**Kick-off: electric mapping aircraft**

Survey crews need a fixed-wing drone that maps several square kilometres in a flight and fits in a van. We will build a blended wing-and-body aircraft, 1,000 a year.

**Flight**
- Payload 2 kg. Three hours at 65 km/h; at 80 km/h it may draw 440 W. Supply 44.4 V.
- Stable with and without payload; controllable up to 120 km/h.
- Take-off mass at most 16 kg, the limit of our catapult. Launch at 6 g, with the belly carried 250 mm above the rail. Manoeuvres to 3.5 g at 16 kg.

**Landing**
- On its belly on grass, or by parachute at 6 m/s or less.
- The parachute must open at 20 m/s, also when the main supply has failed.

**Size**
- Assembled: within 2.6 m span and 1.6 m length.
- Packed: no piece over 1.5 x 0.8 m. Wings come off without tools.

**Must fit**
- Camera cradle: 150 x 94 mm, 90 mm high, four M4 screws at 120 x 70 mm, looking down through a lens up to 55 mm across. It needs 6 V and a trigger line.
- Our stock motors: four M4 on a 44 mm circle.
- The optional lift booms: beams 30 mm wide under the wing, 464 mm from the centre line, bolted at two places 238 mm apart, with two bolts 31 mm apart at each.

**Use**
- Dry weather, strong sun, rough handling.
- Batteries are changed in the field with the camera in place.
- The drive can be cut by hand from outside, at least 700 mm from the propeller.

We have moulding, machining, sheet, woodworking and assembly shops, and the usual suppliers of castings, composites, textiles, extrusions, electronics and model-aircraft parts.

## Design

## What the flight asks for

Two 22.2 V, 30 Ah packs in series hold 44.4 x 30 = 1,332 Wh. I estimate 350 W at 65 km/h, so three hours take 1,050 Wh and leave 282 Wh for the climb and reserve. At 15 kg and 1.13 m² of wing and body, that speed needs a lift coefficient of 0.65.

The packs weigh 5.5 kg, more than a third of the aircraft. They therefore set the balance, and everything else is arranged round them.

Load cases:
- **Manoeuvre:** 16 kg x 9.81 x 3.5 = 549 N. I give each outer wing 180 N, acting 660 mm from the centre line, and the body the rest.
- **Launch:** 5.5 kg x 9.81 x 6 = 324 N from the packs, pushing aft.
- **Parachute opening:** 1,100 N, an estimate, or 275 N in each of four legs.

## Layout round the packs

| Choice | Taken | Alternative | Why it loses |
|---|---|---|---|
| Pitch control | V-tail, about 710 mm behind the balance point | Wing surfaces only | Their lever is about 335 mm, less than half |
| Propeller | In the nose | At the tail | Moving 0.6 kg back by 1.15 m shifts the balance 53 mm; the packs would go 126 mm forward, where the nose is too shallow for them |
| Wing joint | 298 mm from the centre line | One-piece wing | 2.3 m does not pack |
| Parachute exit | Rear belly | Through the back | The canopy would stream between the fins |
| Main joiner | 20 mm tube, 1 mm wall | 16 mm, same wall | 390 MPa instead of 240 |

The packs stand side by side from 217 to 412 mm behind the nose. The camera plate begins 37 mm behind them. A pack tips over its stop, slides 36 mm aft and lifts out past the camera. As it tips, its top swings 75 x sin 1.85° = 2.4 mm forward, into a gap of 4.5 mm. A gap of 2.5 mm would leave 0.1 mm, and packs vary by more.

## Carrying the wing through a foam body

Foam gives the shape; tubes and plywood carry the load. At the joint the bending moment is 180 N x (660 - 298) mm = 65 N m. The joiner's section modulus is 270 mm³, so its stress is 241 MPa. The joiner slides in bonded sleeves with 0.2 mm play. A 12 mm rear joiner holds the wing's pitch.

Outboard, a 6 mm plywood rib at 635 mm ties both sleeves to a slanting 14 mm spar.

Each wing locks by itself. A grooved pin pushes a sprung slider aside, and the slider springs up into the groove. The groove is 5 mm wide for a 3 mm slider, and the joiners float 3 mm each way, so neither keeps a latch from closing. A flush button releases it.

## Control surfaces at 120 km/h

Dynamic pressure is 681 Pa. I take a hinge-moment coefficient of 0.25 at full throw.

| Surface | Needed | Servo, rated / peak |
|---|---|---|
| Aileron, 341 x 69 mm | 0.25 x 681 x 0.0235 x 0.069 = 0.28 N m | 0.3 / 0.6 N m |
| Ruddervator, 0.0164 m², 62 mm chord | 0.25 x 681 x 0.0164 x 0.062 = 0.17 N m | 0.18 / 0.35 N m |

The aileron servo lies in the wing and works a 2 mm pushrod, one to one. The tail servo lies in the fin root, in line with the hinge. Its arm sits in a fork under the ruddervator, so no rod or horn stands in the air.

A fin carries about 30 N, some 185 mm above its joint. Its 8 mm spar has a modulus of 34 mm³ and sees about 160 MPa.

## Drive and supply

The 245 rpm/V motor gives 0.039 N m per ampere, or 2.7 N m at the controller's 70 A limit. At 80 km/h the propeller's 254 mm pitch asks for about 22.2 / 0.254 = 87 turns a second, so 440 W means about 440 / (2π x 87) = 0.8 N m, against 1.6 N m rated. Two 6800 bearings carry the shaft. The motor sits on an aluminium cross whose outer screws, on a 72 mm circle, clear the 63 mm bell. It comes off from the front.

Power runs through XT90 sockets, a 100 A fuse and a solid-state switch. A button on the back works that switch. The controls have their own 5 A fuse, ahead of the main one, and a backup pack. Wing and fin leads end in keyed plugs at the roots. Air enters at the nose, passes the packs and leaves by two vents in the back.

## Getting the parachute out

The door hangs on cloth tape. A tongue of the tape turns up onto the bay's front wall, so the springs load it in shear and cannot peel it. A servo arm under a plywood keeper bolts the rear edge. Two hairpin springs of 2.2 mm wire open the door with an estimated 1.9 N m, falling to 1.4 N m. Against the wide-open door the air at 20 m/s gives about 1.2 x 245 Pa x 0.036 m² x 0.097 m = 1.0 N m, which 2 mm wire would only just match. With the door shut, springs, bag and door press on the bolt with (1.9 + 0.5) / 0.175 = 14 N. Drawing it takes about 0.4 x 14 x 0.027 = 0.15 N m of the servo's 0.18 N m, or 0.35 N m at its peak.

Four harness legs end at eyes 70 mm ahead of and behind 455 mm, so the aircraft hangs level. Each eye has 11 x 3.04 = 33 mm² of aluminium beside its hole: 8 MPa. The plates are threaded on the main sleeve and bolted to the frame.

## Pieces at 1,000 a year

| Pieces | Material | Process | What it asks of the shape |
|---|---|---|---|
| Body halves, wing shells, ailerons, wing panels, fins, ruddervators, door, boom strips | Foam | Bead moulding | Draft; body and wings hollowed to 5–6 mm skins |
| Top shell, hatch, chin cover | PC sheet | Forming, trimming | Even sheet, openings trimmed afterwards |
| Root ribs, fin sockets, cuffs, servo covers, boom inserts | ASA | Injection moulding | Thin walls, draft; ASA stands sun |
| Latches; aileron horns | PA6-GF30; PA6 | Injection moulding | Draft both ways |
| Frame, formers, floors, spar ribs, door fittings | Plywood, 3 and 6 mm | Laser cutting | Flat pieces, tabs and slots |
| Motor mount, chain plates | Aluminium 6061-T6 | Laser cutting | Flat |
| Hatch screws; lock pins | Aluminium 7075-T6; stainless 303 | Turning | Round |
| Lock collars | EPDM | Die cutting | Flat rings |
| Pushrods; latch springs; door springs | Stainless 304; 304; 301 | Bending; coiling | Constant wire |
| Servo board | FR4 | Etching, placing | Flat |

Tubes, motor, servos, electronics, packs, parachute and fasteners are bought.

## Assembly and field service

The plywood frame is glued with its sleeves and electronics, and bedded in the lower body. The upper body, shell, ribs and fin sockets follow. Each wing's ribs and tubes are bonded on a jig before the shells close over them, so the foam does not set the wing's pitch. Door, wings, fins, packs, hatch and propeller come last.

In the field, two thumb screws free the hatch and a button frees each wing. Each fin has one screw.

## Check against the brief

Three changes asked for below are still missing from the model that follows: the launch hook, the boom's upright bolts and the folding propeller. All three hold up its release.

| Target | Verdict |
|---|---|
| 16 kg with 2 kg of payload | Not shown: 13 kg, or 15 kg with payload, is an estimate, and the 1 kg left must also carry the three missing changes. Every piece has to be weighed |
| 2.6 x 1.6 m assembled | Met: 2.30 x 1.39 m |
| Packed 1.5 x 0.8 m | Met: body 1.22 x 0.60 m, wing 0.88 x 0.69 m, joiner 1.27 m |
| Wings off without tools | Met: a button frees each |
| Three hours; 440 W at 80 km/h | To be tested; about 2.4 hours at 80 km/h |
| Stability | To be tested: balance at 451–457 mm, neutral point near 480 mm, both estimates |
| Control at 120 km/h | To be tested: the servo ratings exceed the estimated moments by less than a tenth, on an assumed coefficient. If the measured moments are higher, stronger servos must go in |
| 3.5 g | To be tested by proof load; joiner at 241 MPa |
| Launch at 6 g | Not met, and to be tested: there is no launch hook, so the carriage must push on the body itself. A hook tied to the plywood frame must be added for the 16 x 9.81 x 6 = 942 N; it costs weight and must outlast belly landings, and its shape and place have to be worked out with the catapult's carriage. The battery stop's glue sees 324 / 2,400 = 0.14 MPa; the blades clear the rail by 89 mm |
| Descent 6 m/s | Met by the parachute's rating: 5.5 x √(16/17) = 5.3 m/s |
| Opening at 20 m/s, supply failed | To be tested: with the door wide open the springs give 1.4 N m against the air's 1.0 N m, both estimates. The backup pack feeds the door's servo. Test it also after months shut, as the wire then stands at 1,160 MPa |
| Camera, motor faces; 44.4 V | Met: four M4 nuts at 120 x 70 mm in a 150 x 94 mm plate, a 64 mm opening for the 55 mm lens, a socket with 6 V and the trigger line; four M4 on 44 mm for the motor; 2 x 22.2 V. The cradle's room is still open, see below; the belly's 3.5 mm skin under the lens is cut out when a camera is fitted |
| Lift booms | Not met: the seats are there, the filler strips are held by tape that peels, and the aileron lead is sunk into the foam above the seat, where a beam cannot pinch it. But the bolt plates follow the upper skin, so their bolts lean by 7° in front and 5° behind and would reach the beam about 230 mm apart instead of 238 mm. Plates with upright bosses, and holes moulded through the foam under them, have to be worked out; strength to be tested |
| Packs changed with camera in place | To be tested with real packs: the way out leaves about 4.5 - 2.4 = 2.1 mm in front, as a pack tips, 1.9 mm under the sockets and 1.6 mm behind. Packs over 196.5 mm long or 76.5 mm high are sent back. The room is taken from the power module, which stands 1 mm ahead of the front former |
| Cut-off 700 mm from propeller | Met: about 810 mm |
| Belly landing | Not met: a blade that stops upright strikes the grass; the rest to be tested |
| Sun, rough handling | To be tested, once UV-stable grades of PC and foam are chosen and the heat under the black shell is worked out |

Trade-offs I accept, but for the first and the last two:
- A blade that stops upright reaches 161 mm below the belly. The controller can brake the propeller but not place it level. A folding propeller must replace it, with a hub that lets the braked blades lie back along the nose; its width has to be worked out.
- The door springs have a surplus at 20 m/s, but above about 20 x √1.4 = 24 m/s the door may not open fully.
- With payload the balance point is only 23 mm ahead of the neutral point, so packs and camera must sit where drawn. Both points have to be measured before release; if the margin proves smaller, the fins must grow.
- The camera cradle clears the main sleeve by 0.5 mm and the hatch by about 2 mm, so it cannot grow aft or upward. The tolerances of frame and cradle have to be added up, as they may use up the 0.5 mm.

design.py (build123d, millimetres) builds the pieces and their assembly, and ends with product, the parts list, where each made piece names the folder of its shop programs. Its other words: bodies: what moves as one, the first standing still; joins: how the copies of a body hold; joints: a tree, each at 0 in the pose drawn; after: joints that move first; holds_by: the pair that keeps a setting, or hand, or load; stops: copies that meet at the end of a range; loops: pins that close a linkage; springs: their two ends; cables: drawn only; order: each copy with the way it comes from, and how far; show: about six seconds of the product at work; stands: false if it is held, hung or bolted down; comes_out: pulls right out; flexes: a piece that bends as the hinge; yearly: how many are made in a year; spec: the ratings, loads, sizes and flows of such a product; drives: what moves each axis; tools: tool points with their payload; balances: it walks, flies, swims or balances. Part 1 of 4:

FILE: design.py
"""A 2300 mm blended-wing mapping aircraft in bead foam, with an armoured back and a V-tail.

x runs to starboard, y forward and z up from the wing plane. A station s is the distance behind the nose ring (y = -s).
"""
import functools
import math
from bisect import bisect

from build123d import *


once = functools.cache
SIDES = (1, -1)  # starboard, port
BASE = (Align.CENTER, Align.CENTER, Align.MIN)
GLUE = 0.1  # bond line
DRAFT, LEAD_IN = 1, 0.5
HEIGHT = 74.9  # of the wing plane, with the aircraft on its belly

# ---------------------------------------------------------------- outlines
# leading and trailing edge, from the nose and the tail to the wing tip: (x, station)
LEADING = [(47, 0), (48, 16), (52, 32), (73, 63), (114, 113), (158, 159), (200, 192), (245, 217), (298, 245), (400, 298), (950, 585),
           (1040, 634), (1075, 661), (1100, 690), (1122, 735), (1138, 790), (1147, 850), (1150, 890)]
TRAILING = [(8, 1183), (28, 1175), (48, 1148), (63, 1105), (81, 1042), (102, 972), (135, 893), (181, 826), (223, 792), (260, 779), (285, 776),
            (320, 781), (400, 796), (1000, 909), (1080, 923), (1125, 931), (1142, 930), (1150, 920)]
UPTURN = [(0, 0), (1000, 0), (1030, 0), (1075, 4), (1100, 13), (1125, 32), (1150, 56)]  # (x, z) of the wing tip
THRUST_Z = -8
NOSE_PARTING = [(0, THRUST_Z), (70, THRUST_Z), (140, -4), (210, 0)]  # (station, z) of the seam between the body's halves
TAIL_PARTING = [(830, 0), (950, 6), (1070, 13), (1190, 21)]
WING_FOIL = (0.168, 1.45, 0.122, 1.1)  # height and run-out of the upper, then of the lower surface: 10 per cent, reflexed
FIN_FOIL = (0.09, 1, 0.09, 1)
EDGE = 1.5  # half the thickness of a trailing edge
# station: crown, shoulder and width of the back; keel, shoulder and width of the belly; fullness of the section
PROFILE = [(0, 39, 39, 60, -55, -55, 44, 2), (30, 40, 40, 60, -56, -56, 44, 2), (70, 47, 35, 55, -60, -34, 46, 2),
           (140, 62, 34, 64, -66, -33, 52, 2.2), (240, 78, 42, 82, -73, -46, 62, 2.6), (350, 84, 44, 94, -74, -48, 95, 3),
           (480, 84, 38, 102, -70, -40, 120, 4), (620, 79, 30, 102, -64, -29, 125, 4), (740, 74, 32, 98, -58, -28, 120, 4),
           (850, 69, 44, 82, -52, -34, 105, 3.6), (950, 63, 50, 70, -43, -36, 85, 3.4), (1050, 53, 43, 60, -27, -25, 60, 3.2),
           (1120, 44, 39, 50, -11, -10, 50, 3), (1163, 36, 35, 50, 2, 2, 50, 2.5), (1183, 25, 25, 50, 16, 16, 50, 2)]
# the body's hoops cross the centre line at a station and sweep out to the edge: (station, x of the edge[, station of the edge])
FRONT_HOOPS = [(0, 47), (16, 48), (34, 52), (56, 63), (80, 78), (108, 97), (138, 119), (170, 143), (203, 168), (237, 196), (270, 226), (303, 258), (335, 291), (366, 322)]
SIDE_HOOPS = [(396, 346, 292), (425, 358, 350), (455, 362, 425), (485, 362, 505), (515, 362, 585), (545, 360, 660), (575, 354, 725), (605, 342, 768)]
REAR_HOOPS = [(635, 318), (665, 288), (696, 258), (728, 229), (761, 203), (795, 180), (830, 159), (866, 140), (902, 124), (938, 109), (974, 97),
              (1010, 87), (1045, 78), (1078, 69), (1107, 61), (1133, 53), (1153, 45), (1168, 35), (1178, 22), (1183, 8)]
TIP_SECTIONS = [1000, 1030, 1055, 1075, 1090, 1101, 1111, 1120, 1128, 1135, 1141, 1146, 1150]

# ---------------------------------------------------------------- shell, hatch and chin cover: half outlines of (x, station, corner radius)
LAMINATE, CHIN_SPREAD, CHIN_SPREAD_AHEAD = 1.2, 0.008, 0.4
SHELL_OUTLINE = [(38, 15, 4), (57, 65, 150), (103, 195, 300), (116, 280, 70), (152, 327, 60), (271, 352, 50), (271, 660, 50), (124, 688, 18),
                 (119, 780, 400), (104, 896, 3), (86, 882, 25), (50, 884, 22), (36, 925, 40), (31, 951, 22)]
HATCH_WIDTH, HATCH_FRONT, HATCH_REAR, HATCH_CORNER, HATCH_GAP = 186, 224, 717, 35, 2.2
CHIN_OUTLINE = [(44, 17, 3), (46, 34, 40), (104, 114, 80), (113, 170, 200), (113, 282, 42)]
LIP_S, LIP_Z = 16, -26  # the lower lip of the nose ring is cut back
LOCK_STATIONS, LOCK_HOLE = (240, 697), 6.5
PEG_X, PEG_STATIONS, PEG_HOLE = 87, (275, 455), 3.5
HATCH_SCREW, COLLAR, COLLAR_SQUEEZE, EDGE_BREAK = (14, 4), (20, 1.5), 0.3, 0.8
HATCH_SCREW_LENGTH, HATCH_THREAD, THREAD_RELIEF, COLLAR_BORE = 11, (5, 0.8), (3.8, 2), 5.5
LOCK_PLATE, LOCK_OVERHANG, LOCK_WASHER = (24, 36), 8, (12, 6.4, 1.6)  # the plate reaches under the shell, and the hatch is clamped on the washer
SWITCH_D, SWITCH_HEAD, SWITCH_LENGTH = 12, (14, 1.5), 20  # the arming button lies in the antenna dish, below the skin
ANTENNA_S, ANTENNA_DISH, ANTENNA_DEPTH, NOSE_DISH_S, NOSE_DISH, DISH_SLOPE = 798, 48, 7, 174, 13, 30
VENT_X, VENT_S, VENT_LENGTH, VENT_WIDTH, VENT_DEPTH = 157, 573, 64, 14, 3.5
SCOOP_S, SCOOP_LENGTH, SCOOP_WIDTH, SCOOP_HEIGHT = 44, 62, 38, 6
VENT_MOUTH, SCOOP_SLOT, SLOT_WIDTH = [(8.5, 1.5), (4.5, 33)], 30, 7  # the open part of a vent: half its width, and how far aft

# ---------------------------------------------------------------- inside of the body
PLY, THICK_PLY, PLY_PLAY, PLATE = 3, 6, 0.15, 3.04
MOTOR_S, MOTOR_PCD, MOUNT_PCD, MOUNT_ARM, COWL_BORE, FIREWALL_D = 58, 44, 72, 10, 83, 90
FIREWALL_S = MOTOR_S + PLATE
TEE_NUTS = {4: (5.5, 5.5, 12, 1), 5: (6.4, 6.7, 15, 1.2)}  # by thread: diameter and length of the barrel, diameter and thickness of the flange
FRAME_FRONT, FRAME_REAR, FRAME_X, FRAME_LOW, FRAME_HIGH = 210, 703, 80, -38, 30
FLOOR_Z = FRAME_LOW + PLY
OPENING_FRONT, OPENING_REAR = 249, 680
RAIL_X, RAIL_LOW, RAIL_HIGH, SHELF_FRONT, RAIL_WINDOWS = 30, -22, 6, 100, (95, 140, 185)
SHELF_Z, SERVICE_FRONT, SERVICE_REAR = RAIL_HIGH - PLY, 74, 206
TRAY_Z, TRAY_FRONT, TRAY_SLOT, TRAY_SLOT_X, TRAY_SLOT_S = 13, 545, (44, 16), 52, 611
TAB, FLOOR_TABS, TRAY_TABS, SHELF_TABS = 30, (260, 350, 480, 660), (592, 670), (115, 178)
FORMER_TAB_Z, RAIL_TAB = -4, 14
BATTERY, BATTERY_STOP, STRAP_STATIONS, STRAP_WIDTH, STRAP_BAR = (76, 195, 75), (150, 16), (280, 380), 20, (-19, -7)
BATTERY_S, BATTERY_TILT, BATTERY_SLIDE = FRAME_FRONT + PLY + 4.5, 1.85, 35.5  # a pack is tipped over its stop and drawn aft, and then lifts out
PAYLOAD_PLATE, PAYLOAD_HOLES, LENS_D, LENS_SKIN = (150, 94), (120, 70), 64, 3.5
PAYLOAD_S = BATTERY_S + BATTERY[1] + BATTERY_SLIDE + 1.5 + PAYLOAD_PLATE[1] / 2
MAIN_S, MAIN_D, REAR_S, REAR_D, JOINER_END, REAR_JOINER_END = 555, 20, 628, 12, 637, 500  # carbon joiners, in sleeves 2 larger
JOINER_PLAY, JOINER_FLOAT = 0.2, 3
BOARD, BOARD_CORNER, BOARD_S, BOARD_HOLES, SPACER = (80, 36, 1.6), 3, 659, (71, 27), 6
BOARD_POWER, BOARD_SIGNALS, BOARD_OUTPUTS = (-32, 0), (0, 13), [(9 * k - 22.5, -10) for k in range(6)]
ESC, ESC_S, ESC_STRAP_S, ESC_STRAP_WIDTH = (48, 74, 22), 125, 140, 16
POWER_MODULE, POWER_MODULE_S, POWER_INLET_S = (36, 44, 14), 187, 178
# the front former carries the two battery sockets, on spacers that bring them to the hatch, and both fuses, flush with its rear face
XT90, XT90_FLANGE, XT90_FLANGE_AT, XT90_HOLES, XT90_X, PANEL_Z, PANEL_TOP_Z = (21, 12, 26), (42, 15, 3), 12, 34, 23, 50, 58
SOCKET_SPACER, SOCKET_HOLE = (8, 3.2, 18), 3.4
PANEL_S = FRAME_FRONT + PLY + SOCKET_SPACER[2] - XT90_FLANGE_AT
FUSE_HOLDER, FUSE, FUSE_STUDS, BRANCH_FUSE, BRANCH_FUSE_X = (56, 20, 14), (41, 12, 8), 30, (26, 12, 14), 50
FUSE_Z = RAIL_HIGH + FUSE_HOLDER[1] / 2
AUTOPILOT, AUTOPILOT_S, PAD, RADIO, RADIO_S, UNIT_X = (44, 82, 16), 592, 4, (28, 48, 12), 576, 60
REGULATOR, BACKUP, REGULATOR_S, ANTENNA, ANTENNA_Z, RECEIVER_S = (26, 50, 12), (30, 55, 15), 651, (50, 13), 55, 858
# parachute, door and harness
DOOR_FRONT, DOOR_REAR, DOOR_HALF_WIDTHS, DOOR_TOP, DOOR_DIMPLE_S = 742, 935, (103, 85), (-28, -13), 785
TAPE, BELLY_TAPE, TAPE_TONGUE, DOOR_GAP = 0.3, (244, 50), (60, 25), 0.8
KEEPER, KEEPER_S, DOOR_SERVO_S, DOOR_ARM, SERVO_PLATE = (100, 28), 898, 946, 30, (96, 48)
ARM_Z, ARM_THICKNESS, SPLINE_D, SPLINE_FOOT, SPLINE_END, SERVO_FLANGE = 3.5, 2.5, 4.94, 1.8, 4.8, 5  # a 17 g servo's arm and spline above its case, and its flange below
KEEPER_Z = -19
DOOR_SERVO_Z = KEEPER_Z - GLUE + ARM_Z  # the servo hangs with its shaft down, and its arm lies under the keeper
DOOR_SPRING_WIRE, DOOR_SPRING_R, DOOR_SPRING_COILS, DOOR_SPRING_PITCH, DOOR_SPRING_LEG, DOOR_SPRING_HOOK, DOOR_SPRING_BEND = 2.2, 15, 6.5, 2.22, 90, 7, 3
DOOR_SPRING_S, DOOR_SPRING_Z, DOOR_SPRING_X, DOOR_SPRING_WOUND = 812, 3, FRAME_X - 3.2, 215  # where its hooks lie; degrees from free, with the door shut
DOOR_HORN, DOOR_HORN_SUNK = (46, 30), 14
DOOR_HORN_X = DOOR_SPRING_X - DOOR_SPRING_COILS * DOOR_SPRING_PITCH - 3.2
PARACHUTE_WIDTH, PARACHUTE_FRONT, PARACHUTE_REAR, PARACHUTE_TOP = 110, 750, 910, 40
EYE_STATIONS, EYE_Z, EYE_D, CHAIN_BOLTS, CHAIN_Z, CHAIN_DEPTH = (385, 525), 44, 7, (395, 455, 515), 17, 18
CHAIN_X = FRAME_X + PLY + 2 * THICK_PLY  # under the hatch's seam
CORD_D, RISER_D, RISER_WAY = 2, 3, [(123, 715), (168, 842), (86, 921)]  # from the shell's edge round the wing's root to the door
BACK_WALL, BELLY_WALL, WING_WALL = 6, 6, 5
SIDE_CELLS = [[(44, 112), (72, 112), (128, 152), (186, 205), (186, 395), (91, 395), (91, 227), (44, 227)], [(191, 209), (278, 254), (278, 395), (191, 395)],
              [(91, 400), (186, 400), (186, 540), (91, 540)], [(191, 400), (262, 400), (262, 540), (191, 540)], [(91, 570), (278, 570), (278, 617), (91, 617)],
              [(91, 639), (278, 639), (270, 685), (190, 735), (91, 735)], [(110, 741), (182, 741), (140, 815), (101, 880)], [(22, 711), (85, 711), (85, 736), (22, 736)]]
KEEL_CELLS = [[(3, s0), (76, s0), (76, s1), (3, s1)] for s0, s1 in ((240, 340), (346, 446), (544, 618), (624, 698))] + [[(40, 452), (76, 452), (76, 538), (40, 538)]]
TAIL_CELLS = {1: [(42, 1058), (26, 1135)], -1: [(74, 984), (30, 1120)]}  # on the centre line, above and below the seam: half outlines
DOOR_BAYS = [(4, 52, 750, 820, -48), (4, 52, 826, 893, -42), (66, 90, 752, 830, -34)]  # x from and to, station from and to, floor

# ---------------------------------------------------------------- wing
JOINT_X, RIB, RIB_WALL, RIB_WEB = 298, 14, 1.8, 2
BODY_END, WING_ROOT = JOINT_X - RIB, JOINT_X + RIB
RIB_STIFFENERS = (300, 340, 410, 512, 590, 614, 642, 690)
LATCH_X, LATCH_S, LATCH_BUTTON, LATCH_TRAVEL = 278, 469, (11, 66), 2.5
LATCH_PLATE, LATCH_WIDTH, LATCH_LEDGE, LATCH_FOOT, LATCH_PEG, LATCH_PEG_Z = 3, 24, -17, -7, 14, 12
LATCH_HEEL = LATCH_LEDGE + LATCH_TRAVEL + 0.1
PIN_D, PIN_PRESS, PIN_GROOVE_D, PIN_GROOVE_WIDTH, PIN_HEAD, PIN_TIP, PIN_NOSE = 6, 0.08, 4, LATCH_PLATE + 2, (9.5, 1.5), 7, 2.4
PIN_GROOVE_AT = WING_ROOT - LATCH_X
SPRING_D, SPRING_WIRE, SPRING_FREE, SPRING_SEAT = 5, 0.5, 14, LATCH_LEDGE + 0.4
SPRING_LENGTH = LATCH_FOOT - SPRING_SEAT
PLUG, PLUG_S, PLUG_Z = (14, 7, 16), 442, -13  # three-pin root connector
OUTER_SPAR, OUTER_SPAR_D, REAR_SPAR_END, SPAR_RIB_X = ((303, 368), (1020, 716)), 14, 790, 635
SLEEVE_END = JOINER_END + JOINER_FLOAT
SPAR_STRIP, SPAR_STRIP_FROM = (9, 1.2), 200  # width and depth of the line under the rear spar, and where it begins on the body
BOOM_X, BOOM_WIDTH, BOOM_FRONT, BOOM_REAR, BOOM_SEAT, BOOM_LOW, BOOM_DIMPLE = 464, 30, 364, 655, -14, -24, 12
INSERT, INSERT_STATIONS, INSERT_PITCH = (38, 44, 2), (390, REAR_S), 31
TROUGH_FRONT, TROUGH_REAR, TROUGH_TOP, TROUGH_LEDGE, TROUGH_HOLES = 426, 497, -10, (10, 1.5), (325, 392)
PANEL_OUTLINE = [(481, 300, 0), (481, 432, 0), (736, 561, 42), (774, 450, 0)]
LEAD_WAY, LEAD_TAPE = ((449, 485), (656, 648)), 26
LEAD_GROOVE, LEAD_DEPTHS = ((BOOM_X, 497), (672, 660)), (7.5, 3.5)
LEAD_SINK, SINK_DEPTHS = ((445, 482), (490, 517.4)), (11.9, 11.2)  # over the boom's seat, so that a beam cannot pinch the lead
AILERON_IN, AILERON_OUT, AILERON_CHORD, HORN_X = 567, 908, 69, 684
HINGE_GAP, HINGE_BEVEL = 0.4, 11
HINGE_D, HINGE_LENGTH, AILERON_HINGES, RUDDER_HINGES = 4, 18, (-85, 60, 195), (30, 205)
WING_SERVO, TAIL_SERVO = (15, 36, 30), (13, 29, 26)  # 26 g and 17 g: thickness, length, height
LINK, CRANK, SERVO_Z, SERVO_U, LEVER_U, ROD_D, ROD_LEG, ROD_BEND = 100, 19, -2.5, -10, -4, 2, 8, 2.5
COVER, COVER_U, COVER_V = (58, 58, 1.2), -16, 110
HORN_BASE, HORN_V, HORN_Z = (50, 16, 2), -14, -6
BULGE_X, BULGE_S = 681, 686

# ---------------------------------------------------------------- tail; in a fin's frame x runs forward from the hinge and y outward along it
FIN_DIHEDRAL, FIN_SWEEP, FIN_ORIGIN = 45, 34, (78.5, 1098, 66.5)
FIN_ROOT, FIN_TIP = ((155, -150), (-62, -4)), ((64, 272), (-62, 356))  # leading and trailing edge
RUDDER_SPAN, RUDDER_ROOT, RUDDER_CUFF = 242, -2.5, 11
RUDDER_TENON, RUDDER_MORTISE = 43, 56
SEAM_Y, SEAM_SLOPE = -40.5, -0.25  # where cuff and socket meet
CUFF_WALL, HUMP_REAR, HUMP_FRONT, HUMP_TOP, HUMP_HALF, HUMP_HEEL = 1.6, -24, 34, -7, 10.6, (-30.2, 6)
CUFF_EDGE = [(150, -69), (114, -51), (36, -17), (30, 4), (7, 4)]
SOCKET_OUTLINE = [(101, 925), (91, 897), (70, 888), (51, 898), (43, 928), (38, 1000), (32, 1080), (24, 1138), (29, 1158), (41, 1146), (57, 1098), (75, 1030), (92, 965)]
FIN_SPARS, FIN_SLEEVE_D = ((50, -120, 150, 8), (105, -120, -10, 6)), 10  # x, from y, to y, diameter
CUFF_SCREWS, CUFF_BOSS, CUFF_SCREW_HOLE = ((-15, -24), (15, -40.4)), 5.2, 2.4
LEAD_HOLE, LEAD_HOLE_END, FIN_SCREW_PILOT, FIN_SCREW_DEPTH = 17, -106, 1.7, 21
FIN_SCREW_X, FIN_SCREW_DROP = 66, 7.5  # below the seam
FIN_TONGUE, FIN_TONGUE_HOLE, FIN_PLUG_X, FIN_SERVO_Y = (11, 12.5, 2.4), 3, 27.5, -9  # the tongue's width, length and half thickness
RUDDER_ARM, RUDDER_ARM_WIDTH, FORK_WALL = 16, 5, 1.4

# ---------------------------------------------------------------- motor and propeller
MOTOR_D, MOTOR_LENGTH, MOTOR_SHAFT, PROP_SEAT, PROP_HUB, SHAFT_END = 63, 52, 10, 67, 14, 95
PROP_RADIUS, PROP_PITCH = 228, 254
BLADE = [(12, 20, 9), (35, 26, 7), (60, 36, 6), (90, 40, 5), (125, 36, 4), (160, 29, 3), (195, 20, 2.4), (218, 13, 1.8), (PROP_RADIUS, 6, 1.2)]  # radius, chord, thickness
CARBON_DENSITY = 1550  # grams a litre
WING_LIFT, LIFT_X = 180, 660  # newtons on each wing, at 16 kg and 3.5 g, and where they act
OPENING_SHOCK = 1100  # newtons from the canopy, opened at 20 m/s
AILERON_THROW, RUDDER_THROW, DOOR_SWING, LATCH_SWING, LOCK_TURNS = 20, 22, 95, 90, 14


# ================================================================ drawing aids
def curve(rows):
    """A smooth function through rows (x, a, b, ...) that never overshoots them, and runs on straight past both ends."""
    xs = [r[0] for r in rows]
    rates = [[(q - p) / (b[0] - a[0]) for p, q in zip(a[1:], b[1:])] for a, b in zip(rows, rows[1:])]
    slopes = [rates[0], *([2 * p * q / (p + q) if p * q > 0 else 0 for p, q in zip(a, b)] for a, b in zip(rates, rates[1:])), rates[-1]]

    def value(x):
        k = min(max(bisect(xs, x) - 1, 0), len(rows) - 2)
        h = xs[k + 1] - xs[k]
        t = min(max((x - xs[k]) / h, 0), 1)
        past = x - xs[k] - t * h
        out = [(1 + 2 * t) * (1 - t) ** 2 * a + t * (1 - t) ** 2 * h * p + t * t * (3 - 2 * t) * b + t * t * (t - 1) * h * q + past * (q if t else p)
               for a, b, p, q in zip(rows[k][1:], rows[k + 1][1:], slopes[k], slopes[k + 1])]
        return out if len(out) > 1 else out[0]
    return value


leading, trailing, upturn, profile = curve(LEADING), curve(TRAILING), curve(UPTURN), curve(PROFILE)
parting = curve([*NOSE_PARTING, (500, 0), *TAIL_PARTING])


def sin(degrees):
    return math.sin(math.radians(degrees))


def cos(degrees):
    return math.cos(math.radians(degrees))


def tan(degrees):
    return math.tan(math.radians(degrees))


def ease(value, start, end):
    t = min(max((value - start) / (end - start), 0), 1)
    return t * t * (3 - 2 * t)


def spot(x, s, z=0):
    return Vector(x, -s, z)


def fair(points):
    return Edge.make_spline(points, parameters=list(range(len(points))))


def outline(corners):
    """A face in XY through corners (x, y) or (x, y, radius)."""
    turning = sum(a[0] * b[1] - a[1] * b[0] for a, b in zip(corners, [*corners[1:], corners[0]]))
    with BuildSketch() as sketch:
        Polygon(*[c[:2] for c in corners[::1 if turning > 0 else -1]], align=None)
        for x, y, radius in (c for c in corners if len(c) > 2 and c[2]):
            fillet(sketch.vertices().sort_by_distance((x, y, 0))[0], radius)
    return sketch.face()


def plan(corners, mirrored=False):
    """An outline seen from above, through (x, station, radius); mirrored adds the port half."""
    return outline([(x, -s, r) for x, s, r in corners] + [(-x, -s, r) for x, s, r in corners[::-1] if mirrored])


def prism(face, low, high):
    return Solid.extrude(Pos(0, 0, low) * face, (0, 0, high - low))


def tapered(face, height, draft=DRAFT):
    """A face in XY drawn up, or down for a negative height, narrowing by the draft."""
    solid = Solid.extrude_taper(face, (0, 0, abs(height)), draft)
    return solid if height > 0 else solid.mirror(Plane.XY)


def block(x0, x1, y0, y1, z0, z1):
    return Solid.make_box(abs(x1 - x0), abs(y1 - y0), abs(z1 - z0), Plane((min(x0, x1), min(y0, y1), min(z0, z1))))


def rod(start, end, d, end_d=None):
    start, end = Vector(start), Vector(end)
    plane, length = Plane(start, z_dir=end - start), (end - start).length
    return Solid.make_cone(d / 2, end_d / 2, length, plane) if end_d else Solid.make_cylinder(d / 2, length, plane)


def pocket(x0, x1, s0, s1, floor, mouth, radius=2):
    """A moulded pocket that has these sizes at its floor and widens toward its mouth."""
    grow = abs(mouth - floor) * tan(DRAFT)
    with BuildSketch() as sketch:
        with Locations(spot((x0 + x1) / 2, (s0 + s1) / 2)):
            RectangleRounded(abs(x1 - x0) + 2 * grow, s1 - s0 + 2 * grow, radius + grow)
    return Pos(0, 0, mouth) * tapered(sketch.face(), floor - mouth)


def well(x, s, d, floor, mouth):
    return rod(spot(x, s, floor), spot(x, s, mouth), d, d + 2 * abs(mouth - floor) * tan(DRAFT))


def cell(corners, side, mirrored=False):
    """A drafted core through (x, station) that rises (side 1) or sinks (-1) from the seam."""
    return Pos(0, 0, -side * 25) * tapered(plan([(x, s, 4) for x, s in corners], mirrored), side * 115, 0.6)


def within(skin, cores, wall):
    """The cores, cut off a wall's thickness under the upper skin, or over the lower one for a negative wall."""
    inner = Pos(0, 0, -wall) * skin
    return [solid for core in cores for solid in (core & inner).solids()]


def rebate(skin, face, depth):
    """A recess that follows the upper skin within an outline, or the lower skin for a negative depth."""
    return (prism(face, *sorted((0, math.copysign(110, depth)))) - Pos(0, 0, -depth) * skin).solids()


def band(start, end, width):
    """A straight strip between two places (x, station)."""
    a, b = spot(*start), spot(*end)
    side = (b - a).normalized().cross(Vector(0, 0, 1)) * (width / 2)
    return outline([(p.X, p.Y) for p in (a + side, b + side, b - side, a - side)])


def other_hand(part):
    with BuildPart() as piece:
        add(part)
        mirror(about=Plane.YZ, mode=Mode.REPLACE)
    return piece.part


def hit(shape, start, way):
    """The plane that touches a shape where a ray first meets it."""
    ray = Axis(start, way)
    point, normal = min((found for face in shape.faces() for found in face.find_intersection_points(ray)), key=lambda found: (found[0] - ray.position).length)
    return Plane(point, x_dir=Vector(0, 1, 0).cross(normal), z_dir=normal)


def on_skin(skin, x, s, side=1):
    return hit(skin, spot(x, s, 200 * side), (0, 0, -side))


def laminate(former, shape, side, thickness=LAMINATE, spread=0):
    """A sheet that lies on the former, above (side 1) or below (-1), within an outline seen from above; spread thickens its steep flanks."""
    patch = Compound((former & prism(shape, -5 * side, 200 * side)).solids())
    faces = [f for f in patch.faces() if f.normal_at().Z * side > 0.05]
    cut_edges = {e for f in patch.faces() if f not in faces for e in f.edges()}
    rim, rise = [e for f in faces for e in f.edges() if e in cut_edges], Vector(0, 0, side * thickness)
    if spread:
        move = Matrix([[1 + spread, 0, 0, 0], [0, 1, 0, CHIN_SPREAD_AHEAD], [0, 0, 1, rise.Z]])
        outer = [*(f.transform_geometry(move) for f in faces), *(Face.make_surface_from_curves(e, e.transform_geometry(move)) for e in rim)]
    else:
        outer = [*(Pos(rise) * f for f in faces), *(Face.extrude(e, rise) for e in rim)]
    return Pos(0, 0, side * GLUE) * Solid(Shell([*faces, *outer])).fix()


# ================================================================ skins
def foil_height(foil, chord, f, side):
    k, n = foil[:2] if side > 0 else foil[2:]
    return side * math.sqrt(f) * (k * chord * (1 - f) ** n + EDGE)


def airfoil(nose, tail, foil, grow=0, upto=1):
    """A section from nose to tail, with its thickness along z; grow offsets it, and upto cuts it off at that share of the chord."""
    nose, run = Vector(nose), Vector(tail) - Vector(nose)
    points = []
    for k in range(8, -9, -1):
        f, near = upto * (k / 8) ** 2, upto * (k / 8) ** 2 * 0.999
        high = foil_height(foil, run.length, f, k or 1) / max(abs(k), 1)
        rise = high - foil_height(foil, run.length, near, k or 1) / max(abs(k), 1)
        normal = (Vector(0, 0, math.copysign((f - near) * run.length, k)) - run.normalized() * (rise * k / abs(k))).normalized() if k else -run.normalized()
        points.append(nose + run * f + Vector(0, 0, high) + normal * grow)
    return Wire([fair(points), Edge.make_line(points[-1], points[0])])


def hoop_point(hoop, u, side):
    """A point on a hoop, from u = -1 at the port edge to 1: the pod in the middle blends into the wing section."""
    centre, half, edge = hoop
    x, s = half * abs(u), centre + (edge - centre) * u * u
    *heights, full = profile(centre)
    peak, shoulder, width = heights[:3] if side > 0 else heights[3:]
    pod = (shoulder + (peak - shoulder) * math.exp(-(x / width) ** (2.2 if side > 0 else 3)) - parting(s)) * math.sqrt(max(1 - abs(u) ** full, 0))
    rim = side * (0.6 + (EDGE - 0.6) * ease(s, 500, 750)) * u ** 4
    chord, rounding = trailing(x) - leading(x), max(x - 305, 0) / max(half - 305, 1)
    wing = abs(foil_height(WING_FOIL, chord, min(max((s - leading(x)) / chord, 0), 1), side)) * math.sqrt(1 - rounding ** 2)
    blend = ease(x, 115, 280)
    high = (1 - blend) * (pod + rim) + blend * side * max(wing, abs(rim))
    return spot((half - 0.04 * abs(high - rim) * u ** 8) * u, s, parting(s) + high)


@once
def body_skin():
    hoops = [(c, x, leading(x)) for c, x in FRONT_HOOPS] + SIDE_HOOPS + [(c, x, trailing(x)) for c, x in REAR_HOOPS]
    across = [math.sin(0.14 * k) / math.sin(1.54) for k in range(-11, 12)]
    wires = []
    for hoop in hoops:
        back, belly = ([hoop_point(hoop, u, side) for u in across] for side in SIDES)
        wires.append(Wire([fair(back), Edge.make_line(back[-1], belly[-1]), fair(belly[::-1]), Edge.make_line(belly[0], back[0])]))
    with BuildPart() as skin:
        add(Solid.make_loft(wires))
        add(block(-BODY_END, BODY_END, 50, -1300, -150, 150), mode=Mode.INTERSECT)
    return skin.part


@once
def wing_skin():
    stations = [*range(WING_ROOT, TIP_SECTIONS[0] - 20, 43), *TIP_SECTIONS]
    return Solid.make_loft([airfoil(spot(x, leading(x), upturn(x)), spot(x, trailing(x), upturn(x)), WING_FOIL) for x in stations])


@once
def fin_skin(grow=0):
    return Solid.make_loft([airfoil(*ends, FIN_FOIL, grow) for ends in (FIN_ROOT, FIN_TIP)], ruled=True)


@once
def beyond_parting(side):
    """All that lies above (1) or below (-1) the seam between the body's halves."""
    with BuildPart() as half:
        with BuildSketch(Plane.YZ):
            with BuildLine():
                nose = Spline([(-s, z) for s, z in NOSE_PARTING[1:]], tangents=[(-1, 0), (-1, 0)])
                tail = Spline([(-s, z) for s, z in TAIL_PARTING], tangents=[(-1, 0), (-1, tan(4))])
                Line(nose @ 1, tail @ 0)
                end = tail @ 1
                Polyline(end, (-1400, end.Y), (-1400, 250 * side), (200, 250 * side), (200, THRUST_Z), nose @ 0)
            make_face()
        extrude(amount=450, both=True)
    return half.part


# ================================================================ frames of the moving parts
HINGE_SWEEP = math.degrees(math.atan2(trailing(AILERON_OUT) - trailing(AILERON_IN), AILERON_OUT - AILERON_IN))


def aileron_frame(side):
    """On the hinge line at the pushrod: x along the hinge, y forward."""
    return Pos(spot(side * HORN_X, trailing(HORN_X) - AILERON_CHORD)) * Rot(0, 0, -side * HINGE_SWEEP)


def fin_frame(side):
    x, s, z = FIN_ORIGIN
    span, ahead = Vector(side * cos(FIN_DIHEDRAL), 0, sin(FIN_DIHEDRAL)), Vector(0, 1, 0)
    return Plane(spot(side * x, s, z), x_dir=span * sin(FIN_SWEEP) + ahead * cos(FIN_SWEEP), z_dir=ahead.cross(span)).location


def seam(x):
    return SEAM_Y + SEAM_SLOPE * x


def hinge_wedge(way, low, high, gap=HINGE_GAP):
    """What lies ahead of (1) or behind (-1) a hinge along x, bevelled above and below; a negative gap gives the cut-out for the other part."""
    lean = way * math.copysign(30 * tan(HINGE_BEVEL), gap)
    section = outline([(way * gap, 0), (way * gap + lean, 30), (way * 150, 30), (way * 150, -30), (way * gap + lean, -30)])
    return Plane.YZ * prism(section, low, high)


def hinge_holes(places, way):
    return [rod((x, -way, 0), (x, way * (HINGE_LENGTH + 1), 0), HINGE_D + GLUE) for x in places]


# ================================================================ body
def dish(s, d, depth):
    return on_skin(body_skin(), 0, s) * rod((0, 0, -depth), (0, 0, 6), d, d + 2 * (depth + 6) / tan(DISH_SLOPE))


def ramp(length, width, tip, depth, flare=2.5, rise=8):
    """A wedge below z = 0 that is deepest at y = 0 and runs out toward -y."""
    floor = [(width / 2, 0, -depth), (-width / 2, 0, -depth), (-tip / 2, -length, 0.5), (tip / 2, -length, 0.5)]
    mouth = [(x + math.copysign(flare * (rise - z), x), y + (flare if y == 0 else -flare) * (rise - z), rise) for x, y, z in floor]
    return Solid.make_loft([Wire.make_polygon(floor), Wire.make_polygon(mouth)], ruled=True)


@once
def back_skin():
    """The back with the antenna dish, the dimple ahead of the hatch and the two cooling outlets."""
    with BuildPart() as back:
        add(body_skin())
        add([dish(ANTENNA_S, ANTENNA_DISH, ANTENNA_DEPTH), dish(NOSE_DISH_S, NOSE_DISH, 4)], mode=Mode.SUBTRACT)
        add([on_skin(body_skin(), side * VENT_X, VENT_S) * ramp(VENT_LENGTH, VENT_WIDTH, 2, VENT_DEPTH) for side in SIDES], mode=Mode.SUBTRACT)
    return back.part


@once
def belly_skin():
    """The belly with the cooling scoop under the motor."""
    seat = on_skin(body_skin(), 0, SCOOP_S + SCOOP_LENGTH / 2, -1) * Rot(0, 180, 0) * Pos(0, SCOOP_LENGTH / 2, 0)
    with BuildPart() as belly:
        add(body_skin())
        add(seat * ramp(SCOOP_LENGTH, SCOOP_WIDTH, SCOOP_WIDTH - 14, SCOOP_HEIGHT, 0.8, 24))
    return belly.part


def door_top(s):
    return DOOR_TOP[0] + (DOOR_TOP[1] - DOOR_TOP[0]) * (s - DOOR_FRONT) / (DOOR_REAR - DOOR_FRONT)


def door_outline(grow):
    front, rear = DOOR_HALF_WIDTHS
    return plan([(front + grow, DOOR_FRONT - grow, 8 + grow), (rear + grow, DOOR_REAR + grow, 10 + grow)], mirrored=True)


def under_door_top(lift, rear_bevel=0):
    corners = [(-700, door_top(700) + lift), (rear_bevel - DOOR_REAR - 2, door_top(DOOR_REAR + 2 - rear_bevel) + lift), (-DOOR_REAR - 2 - rear_bevel, -90), (-700, -90)]
    return Plane.YZ * prism(outline(corners), -150, 150)


def shared_rooms():
    """The motor cave, the firewall's groove, the air tunnel and the sleeves' beds, half in each moulding."""
    axis = [spot(0, s, THRUST_Z) for s in (-5, FIREWALL_S - GLUE, FIREWALL_S + THICK_PLY + GLUE)]
    return [rod(axis[0], axis[2], COWL_BORE), rod(axis[1], axis[2], FIREWALL_D + 2 * GLUE),
            rod(spot(0, FIREWALL_S + 2, THRUST_Z), spot(0, FRAME_FRONT + 2, 0), COWL_BORE + 3, 102),
            *(rod(spot(-JOINT_X, s), spot(JOINT_X, s), d + 2 + 2 * GLUE) for s, d in ((MAIN_S, MAIN_D), (REAR_S, REAR_D)))]


def bay(s0, s1, floor, mouth):
    half = FRAME_X + PLY + GLUE
    return pocket(-half, half, s0, s1, floor, mouth)


def both_sides(solids):
    return [*solids, *(solid.mirror(Plane.YZ) for solid in solids)]


def latch_rooms(side, floor, mouth, groove):
    return [pocket(side * (LATCH_X - 4.3), side * JOINT_X, LATCH_S - LATCH_WIDTH / 2 - 3, LATCH_S + LATCH_WIDTH / 2 + 3, floor, mouth, 0.5),
            pocket(side * (LATCH_X - 11), side * LATCH_X, LATCH_S - 5, LATCH_S + 5, groove, mouth)]


@once
def upper_rooms():
    """What the core forms in the upper body. The inner row of cells leads the cooling air past the packs to the vents."""
    panel, (front_lock, rear_lock), half = XT90_X + XT90_FLANGE[0] / 2 + 3, LOCK_STATIONS, FRAME_X + PLY + GLUE
    parachute = cell([(half + 4, DOOR_FRONT + 5), (half + 4, DOOR_SPRING_S + 14), (FRAME_X + 1, DOOR_REAR - 7)], 1, mirrored=True)
    boss = well(0, RECEIVER_S, ANTENNA[0] + 2, ANTENNA_Z, 90)
    rooms = [*shared_rooms(), bay(FRAME_FRONT - 1, DOOR_SPRING_S + 10, FRAME_HIGH + 1, -15) - pocket(16 - half, half - 16, FRAME_REAR + 4, DOOR_FRONT + 3, -16, 40),
             pocket(-FRAME_X, FRAME_X, OPENING_FRONT, OPENING_REAR, 100, -15, 3),
             pocket(-panel, panel, FRAME_FRONT - 8, OPENING_FRONT + 4, PANEL_TOP_Z + 1, 0),  # battery sockets
             pocket(2 - FRAME_X, FRAME_X - 2, FRAME_FRONT - 1, OPENING_FRONT + 4, 44, 0),
             pocket(-35, 35, POWER_INLET_S - 6, FRAME_FRONT, PANEL_Z + 4, 0, 8),  # way for the battery leads
             pocket(-16, 16, OPENING_REAR - 4, DOOR_FRONT + 10, 48, -15),  # way for the tail leads
             pocket(-15, 15, DOOR_REAR - 14, 1036, 47, -15), pocket(-66, 66, DOOR_REAR - 14, 976, 27, -15, 8), pocket(-34, 34, 1008, 1042, 22, -15, 5),  # tail bay
             *(solid - boss for solid in within(back_skin(), [parachute], BACK_WALL)), *within(back_skin(), [cell(TAIL_CELLS[1], 1, mirrored=True)], BACK_WALL),
             well(0, ANTENNA_S, SWITCH_D + 9, 90, 20), pocket(-8.3, 8.3, front_lock - 8.3, OPENING_FRONT + 4, 90, 20), pocket(-8.3, 8.3, OPENING_REAR - 4, rear_lock + 8.3, 90, 20)]
    starboard = [*within(back_skin(), [cell(corners, 1) for corners in SIDE_CELLS], BACK_WALL), *latch_rooms(1, 50, -15, 5),
                 pocket(106, 176, 385, MAIN_S + 25, 27, -15), pocket(75, 100, MAIN_S + 19, REAR_S - 16, 8, -15),  # ways for air and leads
                 pocket(FRAME_X, CHAIN_X + 12, EYE_STATIONS[0] - 14, MAIN_S + 19, FRAME_HIGH + 1, -15),
                 *(pocket(CHAIN_X - 6, CHAIN_X + PLATE + 2.5, s - CHAIN_DEPTH / 2 - 1, s + CHAIN_DEPTH / 2 + 1, 90, 0) for s in EYE_STATIONS),
                 pocket(VENT_X - 9, VENT_X + 9, VENT_S + 1, VENT_S + VENT_MOUTH[1][1] + 1, 70, 0)]
    return rooms + both_sides(starboard)


@once
def lower_rooms():
    """What the core forms in the lower body."""
    wide, long = SERVO_PLATE
    rooms = [*shared_rooms(), bay(FRAME_FRONT - 1, FRAME_REAR + 3, FRAME_LOW - GLUE, 25),
             pocket(-SCOOP_SLOT / 2 - 1, SCOOP_SLOT / 2 + 1, SCOOP_S - 5, SCOOP_S + 5, -90, -20),
             pocket(-RAIL_X - 1, RAIL_X + 1, SERVICE_FRONT, SERVICE_REAR, -90, -20, 10),  # under the chin cover: to the controller
             *within(body_skin(), [well(0, PAYLOAD_S, LENS_D + 2, -90, 0)], -LENS_SKIN),  # its thin floor is cut out when a camera is fitted
             Pos(0, 0, 25) * tapered(door_outline(-4), -70), *within(body_skin(), [cell(TAIL_CELLS[-1], -1, mirrored=True)], -BELLY_WALL),
             pocket(-wide / 2 - GLUE, wide / 2 + GLUE, DOOR_REAR - 8, DOOR_REAR - 4 + long + GLUE, DOOR_SERVO_Z + SERVO_FLANGE - PLY - GLUE, 25),  # the door's servo and its arm
             pocket(-DOOR_ARM - 6, DOOR_ARM + 6, DOOR_REAR - 8, DOOR_SERVO_S + 25, KEEPER_Z - 7, 25), pocket(-10, 10, DOOR_SERVO_S, 1000, -4, 25)]
    starboard = [*within(body_skin(), [cell(corners, -1) for corners in SIDE_CELLS + KEEL_CELLS], -BELLY_WALL), *latch_rooms(1, LATCH_LEDGE - 2.5, 25, -5),
                 *(pocket(FRAME_X, 95, s - STRAP_WIDTH / 2 - 2, s + STRAP_WIDTH / 2 + 2, STRAP_BAR[0] - 8, 25) for s in STRAP_STATIONS),
                 pocket(CHAIN_X - 2, CHAIN_X + PLATE + 2, MAIN_S - 22, MAIN_S + 22, -18, 25),
                 pocket(75, 100, MAIN_S + 19, REAR_S - 16, -20, 25), pocket(115, 135, MAIN_S - 22, MAIN_S + 22, -20, 25),  # ways for the leads
                 pocket(170, JOINT_X, PLUG_S - 9, PLUG_S + 14, -18, 25)]
    return rooms + both_sides(starboard)


@once
def lock_seat(s):
    """Where a hatch lock bears on the hatch."""
    return Pos(0, 0, GLUE + LAMINATE) * on_skin(body_skin(), 0, s).location


def button_top(s):
    front, rear = (on_skin(body_skin(), LATCH_X, LATCH_S + way * 30).origin.Z for way in (-1, 1))
    return 1 + (front + rear) / 2 + (rear - front) * (s - LATCH_S) / 60


def lock_frame(s):
    """The underside of a lock plate at its nut; y runs away from the hatch's middle."""
    return lock_seat(s) * Pos(0, 0, -LAMINATE - GLUE - LOCK_WASHER[2] - THICK_PLY) * Rot(0, 0, 0 if s == LOCK_STATIONS[0] else 180)


@once
def upper_outside():
    """The back with what the cavity forms: the seats of lock plates, hatch pegs and latch buttons, and the grooves of the harness."""
    with BuildSketch() as seam_groove:
        add(hatch_outline(HATCH_GAP))
        add(hatch_outline(), mode=Mode.SUBTRACT)
        split(bisect_by=Plane.XZ.offset(EYE_STATIONS[0]))
    with BuildPart() as outside:
        add(back_skin())
        wide, long = LOCK_PLATE
        seats = [*rebate(body_skin(), seam_groove.face(), 3), *rebate(body_skin(), band(*RISER_WAY[:2], RISER_D + 0.2), RISER_D)]
        for s, away in zip(LOCK_STATIONS, (-1, 1)):
            ends = sorted((s - away * (LOCK_OVERHANG + 2), s + away * (long - LOCK_OVERHANG + 1)))
            seats.append(pocket(-wide / 2 - GLUE, wide / 2 + GLUE, *ends, 40, 100) & (lock_frame(s) * block(-30, 30, -40, 40, -GLUE, 40)))
        for side in SIDES:
            for s in PEG_STATIONS:
                seats.append(pocket(side * 76, side * (PEG_X + 3), s - 4, s + 4, on_skin(body_skin(), PEG_X, s).origin.Z - 8, 100))
            wide, long = LATCH_BUTTON
            seats.append(pocket(side * (LATCH_X - wide / 2 - 0.3), side * JOINT_X, LATCH_S - long / 2 - 0.4, LATCH_S + long / 2 + 0.4,
                                button_top(LATCH_S + long / 2) - 3 - LATCH_TRAVEL, 50, 0.5))
        add([solid for seat in seats for solid in seat.solids()], mode=Mode.SUBTRACT)
    return outside.part


@once
def lower_outside():
    (x, s), (wide, deep) = RISER_WAY[2], SPAR_STRIP
    with BuildPart() as outside:
        add(belly_skin())
        add((prism(door_outline(DOOR_GAP), -90, 10) & under_door_top(GLUE)).solids(), mode=Mode.SUBTRACT)
        add(Plane.YZ * prism(outline([(0, THRUST_Z), (-LIP_S + 0.5, LIP_Z), (-LIP_S - 0.5, -70), (10, -70), (10, THRUST_Z)]), -60, 60), mode=Mode.SUBTRACT)
        add(both_sides(rebate(body_skin(), band((SPAR_STRIP_FROM, REAR_S), (JOINT_X, REAR_S), wide), -deep)), mode=Mode.SUBTRACT)
        # the riser's groove, and its way in past the door's edge
        add([*rebate(body_skin(), band(*RISER_WAY[1:], RISER_D + 0.2), -RISER_D), pocket(x - 10, x + 4.5, s - 4, s + 2.5, door_top(s) + 4, -60)], mode=Mode.SUBTRACT)
    return outside.part


@once
def upper_moulding():
    with BuildPart() as piece:
        add(upper_outside())
        add(beyond_parting(-1), mode=Mode.SUBTRACT)
        add(upper_rooms(), mode=Mode.SUBTRACT)
    return piece.part


def socket_bores():
    """What each fin socket takes, the spar's sleeve and the pin: x and lower end in the fin's frame, and diameter.."""
    (x, start, _, _), (pin_x, pin_start, _, pin_d) = FIN_SPARS
    return [(x, start - 2, FIN_SLEEVE_D), (pin_x, pin_start, pin_d)]


def tail_holes():
    """Under each fin socket, for sleeve, pin and servo lead: x and floor in the fin's frame, and diameter.."""
    return [(x, start - 1, d + 2 * GLUE) for x, start, d in socket_bores()] + [(FIN_PLUG_X, LEAD_HOLE_END, LEAD_HOLE)]


@once
def make_upper_body():
    with BuildPart() as piece:
        add(upper_moulding())
        add([fin_frame(side) * rod((x, 0, 0), (x, floor, 0), d) for side in SIDES for x, floor, d in tail_holes()], mode=Mode.SUBTRACT)
    return piece.part


@once
def make_lower_body():
    with BuildPart() as piece:
        add(lower_outside())
        add(beyond_parting(1), mode=Mode.SUBTRACT)
        add(lower_rooms(), mode=Mode.SUBTRACT)
    return piece.part


def horn_foot():
    return door_top(DOOR_SPRING_S) - DOOR_HORN_SUNK


@once
def door_blank():
    (wide, long), half = KEEPER, DOOR_HORN[0] / 2 + GLUE
    with BuildPart() as blank:
        add(prism(door_outline(0), -90, 10))
        add(under_door_top(0, rear_bevel=9), mode=Mode.INTERSECT)
        # seats of the keeper and the horns, and the bolt's notch
        add([pocket(-wide / 2 - GLUE, wide / 2 + GLUE, KEEPER_S - GLUE, DOOR_REAR + 5, KEEPER_Z - GLUE, 10),
             pocket(-7, DOOR_ARM + 6, DOOR_SERVO_S - DOOR_ARM - 5, DOOR_REAR + 5, KEEPER_Z - 5, 10),
             *both_sides([pocket(DOOR_HORN_X - PLY - GLUE, DOOR_HORN_X + GLUE, DOOR_SPRING_S - half - 0.5, DOOR_SPRING_S + half + 0.5, horn_foot() - GLUE, 10, 0.5)]),
             *both_sides([pocket(x0, x1, s0, s1, floor, 10, 8) for x0, x1, s0, s1, floor in DOOR_BAYS])], mode=Mode.SUBTRACT)
    return blank.part


@once
def door_skin():
    """The belly, with the dimple on the door."""
    with BuildPart() as belly:
        add(body_skin())
        add(on_skin(body_skin(), 0, DOOR_DIMPLE_S, -1) * rod((0, 0, -1), (0, 0, 1), 5, 8), mode=Mode.SUBTRACT)
    return belly.part


@once
def make_parachute_door():
    with BuildPart() as piece:
        add(door_skin())
        add(door_blank(), mode=Mode.INTERSECT)
    return piece.part


def hatch_outline(grow=0):
    half, corner = HATCH_WIDTH / 2 + grow, HATCH_CORNER + grow
    return plan([(half, HATCH_FRONT - grow, corner), (half, HATCH_REAR + grow, corner)], mirrored=True)


def air_slot(x, s, length):
    with BuildSketch() as slot:
        with Locations(spot(x, s)):
            SlotOverall(length, SLOT_WIDTH)
    return slot.face()


def vent_mouth(x):
    (front, near), (rear, far) = VENT_MOUTH
    return plan([(x + front, VENT_S + near, 3), (x + rear, VENT_S + far, 3), (x - rear, VENT_S + far, 3), (x - front, VENT_S + near, 3)])

def shell_pattern():
    with BuildSketch() as pattern:
        add(plan(SHELL_OUTLINE, mirrored=True))
        add([hatch_outline(HATCH_GAP), *(vent_mouth(side * VENT_X) for side in SIDES)], mode=Mode.SUBTRACT)
        with Locations(spot(0, ANTENNA_S)):
            Circle(SWITCH_D / 2 + 0.2, mode=Mode.SUBTRACT)
    return pattern.face()


def chin_pattern():
    with BuildSketch() as pattern:
        add(plan(CHIN_OUTLINE, mirrored=True))
        add(air_slot(0, SCOOP_S, SCOOP_SLOT), mode=Mode.SUBTRACT)
    return pattern.face()


@once
def peg_seats():
    """Where the hatch's four locating screws bear on it."""
    return [Pos(0, 0, GLUE + LAMINATE / 2) * on_skin(body_skin(), side * PEG_X, s).offset(LAMINATE / 2).location for s in PEG_STATIONS for side in SIDES]


def hatch_pattern():
    with BuildSketch() as pattern:
        add(hatch_outline())
        with Locations(*(spot(0, s) for s in LOCK_STATIONS)):
            Circle(LOCK_HOLE / 2, mode=Mode.SUBTRACT)
        with Locations(*(spot(side * PEG_X, s) for s in PEG_STATIONS for side in SIDES)):
            Circle(PEG_HOLE / 2, mode=Mode.SUBTRACT)
    return pattern.face()


@once
def make_top_shell():
    with BuildPart() as piece:
        add(laminate(back_skin(), shell_pattern(), 1))
    return piece.part


@once
def make_hatch():
    with BuildPart() as piece:
        add(laminate(body_skin(), hatch_pattern(), 1))
    return piece.part


@once
def make_chin_cover():
    with BuildPart() as piece:
        blank = plan([(x + 0.5, 1.007 * s - 1, r) for x, s, r in CHIN_OUTLINE], mirrored=True)
        add(laminate(belly_skin(), blank, -1, spread=CHIN_SPREAD))
        add(prism(chin_pattern(), -100, 0), mode=Mode.INTERSECT)
    return piece.part


# The black strip is two lengths of tape, one on the body and one on the door, which is its hinge
def hinge_tape_outline(grow):
    half, edge = DOOR_HALF_WIDTHS[0] + grow, DOOR_FRONT + 0.2 - grow
    return plan([(half, edge, 0), (half - 2.3, DOOR_FRONT + BELLY_TAPE[1] / 2 + grow, 0)], mirrored=True)


@once
def make_hinge_tape():
    """Where the belly is flat, a tongue turns up through the gap onto the bay's front wall, so that the door hangs on it in shear and its springs cannot peel it.
    Both ends are bonded with the foam's contact adhesive, and pressed on with the door open.."""
    (wide, high), wall, keel = TAPE_TONGUE, DOOR_FRONT - DOOR_GAP + GLUE, profile(DOOR_FRONT)[3]
    with BuildSketch() as strip:
        add([hinge_tape_outline(0), band((0, wall), (0, DOOR_FRONT + 1), wide)])
    with BuildPart() as piece:
        add(laminate(body_skin(), strip.face(), -1, TAPE))
        add(block(-wide / 2, wide / 2, -wall, -wall - TAPE, keel - 1, keel + high) & (Pos(0, 0, -GLUE - TAPE / 2) * body_skin()))
    return piece.part


@once
def make_belly_tape():
    with BuildSketch() as strip:
        with Locations(spot(0, DOOR_FRONT)):
            Rectangle(*BELLY_TAPE)
        add(hinge_tape_outline(1.2), mode=Mode.SUBTRACT)
    with BuildPart() as piece:
        add(laminate(body_skin(), strip.face(), -1, TAPE))
    return piece.part


@once
def make_hatch_screw():
    """Knurled M5 thumb screw."""
    (d, high), r, root, relief = HATCH_SCREW, HATCH_THREAD[0] / 2, THREAD_RELIEF[0] / 2, THREAD_RELIEF[1]
    with BuildPart() as piece:
        with BuildSketch(Plane.XZ):
            Polygon((0, high), (d / 2 - EDGE_BREAK, high), (d / 2, high - EDGE_BREAK), (d / 2, 0), (root, 0), (root, -relief), (r, -relief),
                    (r, r - root - HATCH_SCREW_LENGTH), (root, -HATCH_SCREW_LENGTH), (0, -HATCH_SCREW_LENGTH), align=None)
        revolve(axis=Axis.Z)
    return piece.part


@once
def make_lock_collar():
    """The thumb screw squeezes this rubber ring, which keeps it from shaking loose."""
    d, high = COLLAR
    with BuildPart() as piece:
        Cylinder(d / 2, high, align=BASE)
        Hole(COLLAR_BORE / 2)
    return piece.part


# ================================================================ plywood frame; each piece lies flat, with z through its thickness
def slots(places, length, width=PLY):
    with BuildSketch() as cut:
        with Locations(*places):
            Rectangle(length + PLY_PLAY, width + PLY_PLAY)
    return cut.sketch


def cross_slots(places, length):
    return slots(places, PLY, length)


@once
def make_motor_mount():
    """A cross that is screwed to the motor first, and then to the firewall from the front, past the bell."""
    with BuildPart() as piece:
        with BuildSketch():
            Circle(14)
            with PolarLocations(0, 2, start_angle=45, angular_range=180):
                SlotCenterToCenter(MOUNT_PCD, MOUNT_ARM)
            Circle(8, mode=Mode.SUBTRACT)
            for circle in (MOTOR_PCD, MOUNT_PCD):
                with PolarLocations(circle / 2, 4, start_angle=45):
                    Circle(4.5 / 2, mode=Mode.SUBTRACT)
        extrude(amount=PLATE)
    return piece.part


def tee_nut_hole(d):
    return (TEE_NUTS[d][0] - 0.1) / 2


@once
def make_firewall():
    with BuildPart() as piece:
        with BuildSketch():
            Circle(FIREWALL_D / 2)
            Circle(10, mode=Mode.SUBTRACT)
            with PolarLocations(MOTOR_PCD / 2, 4, start_angle=45):  # heads of the motor's screws
                Circle(4, mode=Mode.SUBTRACT)
            with PolarLocations(MOUNT_PCD / 2, 4, start_angle=45):
                Circle(tee_nut_hole(4), mode=Mode.SUBTRACT)
            with Locations((0, 29), (0, -29)):  # phase leads above, cooling air below
                SlotOverall(24, 16, mode=Mode.SUBTRACT)
            add(slots([(side * (RAIL_X + 10), 0) for side in SIDES], 20, RAIL_TAB), mode=Mode.SUBTRACT)
        extrude(amount=THICK_PLY)
    return piece.part


@once
def make_nose_rail():
    """x is the station and y the height."""
    with BuildPart() as piece:
        with BuildSketch():
            front = FIREWALL_S + THICK_PLY
            with Locations(((front + FRAME_FRONT) / 2, (RAIL_LOW + RAIL_HIGH) / 2)):
                Rectangle(FRAME_FRONT - front, RAIL_HIGH - RAIL_LOW)
            with Locations(((FIREWALL_S + FRAME_FRONT + PLY) / 2, THRUST_Z)):
                Rectangle(FRAME_FRONT + PLY - FIREWALL_S, RAIL_TAB)
            add(slots([(s, SHELF_Z + PLY / 2) for s in SHELF_TABS], TAB), mode=Mode.SUBTRACT)
            with Locations(*((s, THRUST_Z - 1) for s in RAIL_WINDOWS)):
                SlotOverall(32, 10, mode=Mode.SUBTRACT)
        extrude(amount=PLY)
    return piece.part


def deck(front, rear, half, tabs):
    """A level plate between two upright ones, with its tabs."""
    with BuildSketch() as plate:
        with Locations(spot(0, (front + rear) / 2)):
            Rectangle(2 * half, rear - front)
        with Locations(*(spot(0, s) for s in tabs)):
            Rectangle(2 * (half + PLY), TAB)
    return plate.sketch


@once
def make_controller_shelf():
    """The speed controller and the power module hang under it."""
    with BuildPart() as piece:
        with BuildSketch():
            add(deck(SHELF_FRONT, FRAME_FRONT, RAIL_X, SHELF_TABS))
            with Locations(*(spot(side * RAIL_X, ESC_STRAP_S) for side in SIDES)):
                Rectangle(2 * RAIL_X - ESC[0], ESC_STRAP_WIDTH + 2, mode=Mode.SUBTRACT)
            with Locations(spot(0, POWER_INLET_S + 4)):  # the power module's leads
                RectangleRounded(30, 20, 4, mode=Mode.SUBTRACT)
            with Locations(spot(0, SHELF_TABS[0])):
                Circle(9, mode=Mode.SUBTRACT)
        extrude(amount=PLY)
    return piece.part


def former_blank():
    with BuildSketch() as blank:
        with Locations((0, (FRAME_LOW + FRAME_HIGH) / 2)):
            Rectangle(2 * FRAME_X, FRAME_HIGH - FRAME_LOW)
        with Locations((0, FORMER_TAB_Z)):
            Rectangle(2 * (FRAME_X + PLY), TAB)
    return blank.sketch


def socket_screws():
    return [(side * XT90_X + way * XT90_HOLES / 2, PANEL_Z) for side in SIDES for way in SIDES]


@once
def make_front_former():
    crown = XT90_X + XT90_FLANGE[0] / 2 + 2
    with BuildPart() as piece:
        with BuildSketch():
            add(former_blank())
            add(outline([(FRAME_X - 4, FRAME_HIGH), (crown, 43), (crown, PANEL_TOP_Z, 3), (-crown, PANEL_TOP_Z, 3), (-crown, 43), (4 - FRAME_X, FRAME_HIGH)]))
            add(cross_slots([(side * (RAIL_X + PLY / 2), THRUST_Z) for side in SIDES], RAIL_TAB), mode=Mode.SUBTRACT)
            with Locations(*((side * XT90_X, PANEL_Z - 1) for side in SIDES)):  # the sockets' leads
                RectangleRounded(XT90[0], 10, 2, mode=Mode.SUBTRACT)
            with Locations(*socket_screws()):
                Circle(SOCKET_HOLE / 2, mode=Mode.SUBTRACT)
            add([slots([(0, FUSE_Z)], *FUSE_HOLDER[:2]), slots([(BRANCH_FUSE_X, FUSE_Z)], *BRANCH_FUSE[:2])], mode=Mode.SUBTRACT)
            with Locations(*((side * 56, -14) for side in SIDES)):  # cooling air
                RectangleRounded(28, 26, 8, mode=Mode.SUBTRACT)
        extrude(amount=PLY)
    return piece.part


@once
def make_rear_former():
    with BuildPart() as piece:
        with BuildSketch():
            add(former_blank())
            with Locations((0, FRAME_HIGH)):  # way for the tail leads
                RectangleRounded(32, 24, 4, mode=Mode.SUBTRACT)
            with Locations(*((side * 42, -14) for side in SIDES)):
                RectangleRounded(50, 28, 8, mode=Mode.SUBTRACT)
        extrude(amount=PLY)
    return piece.part
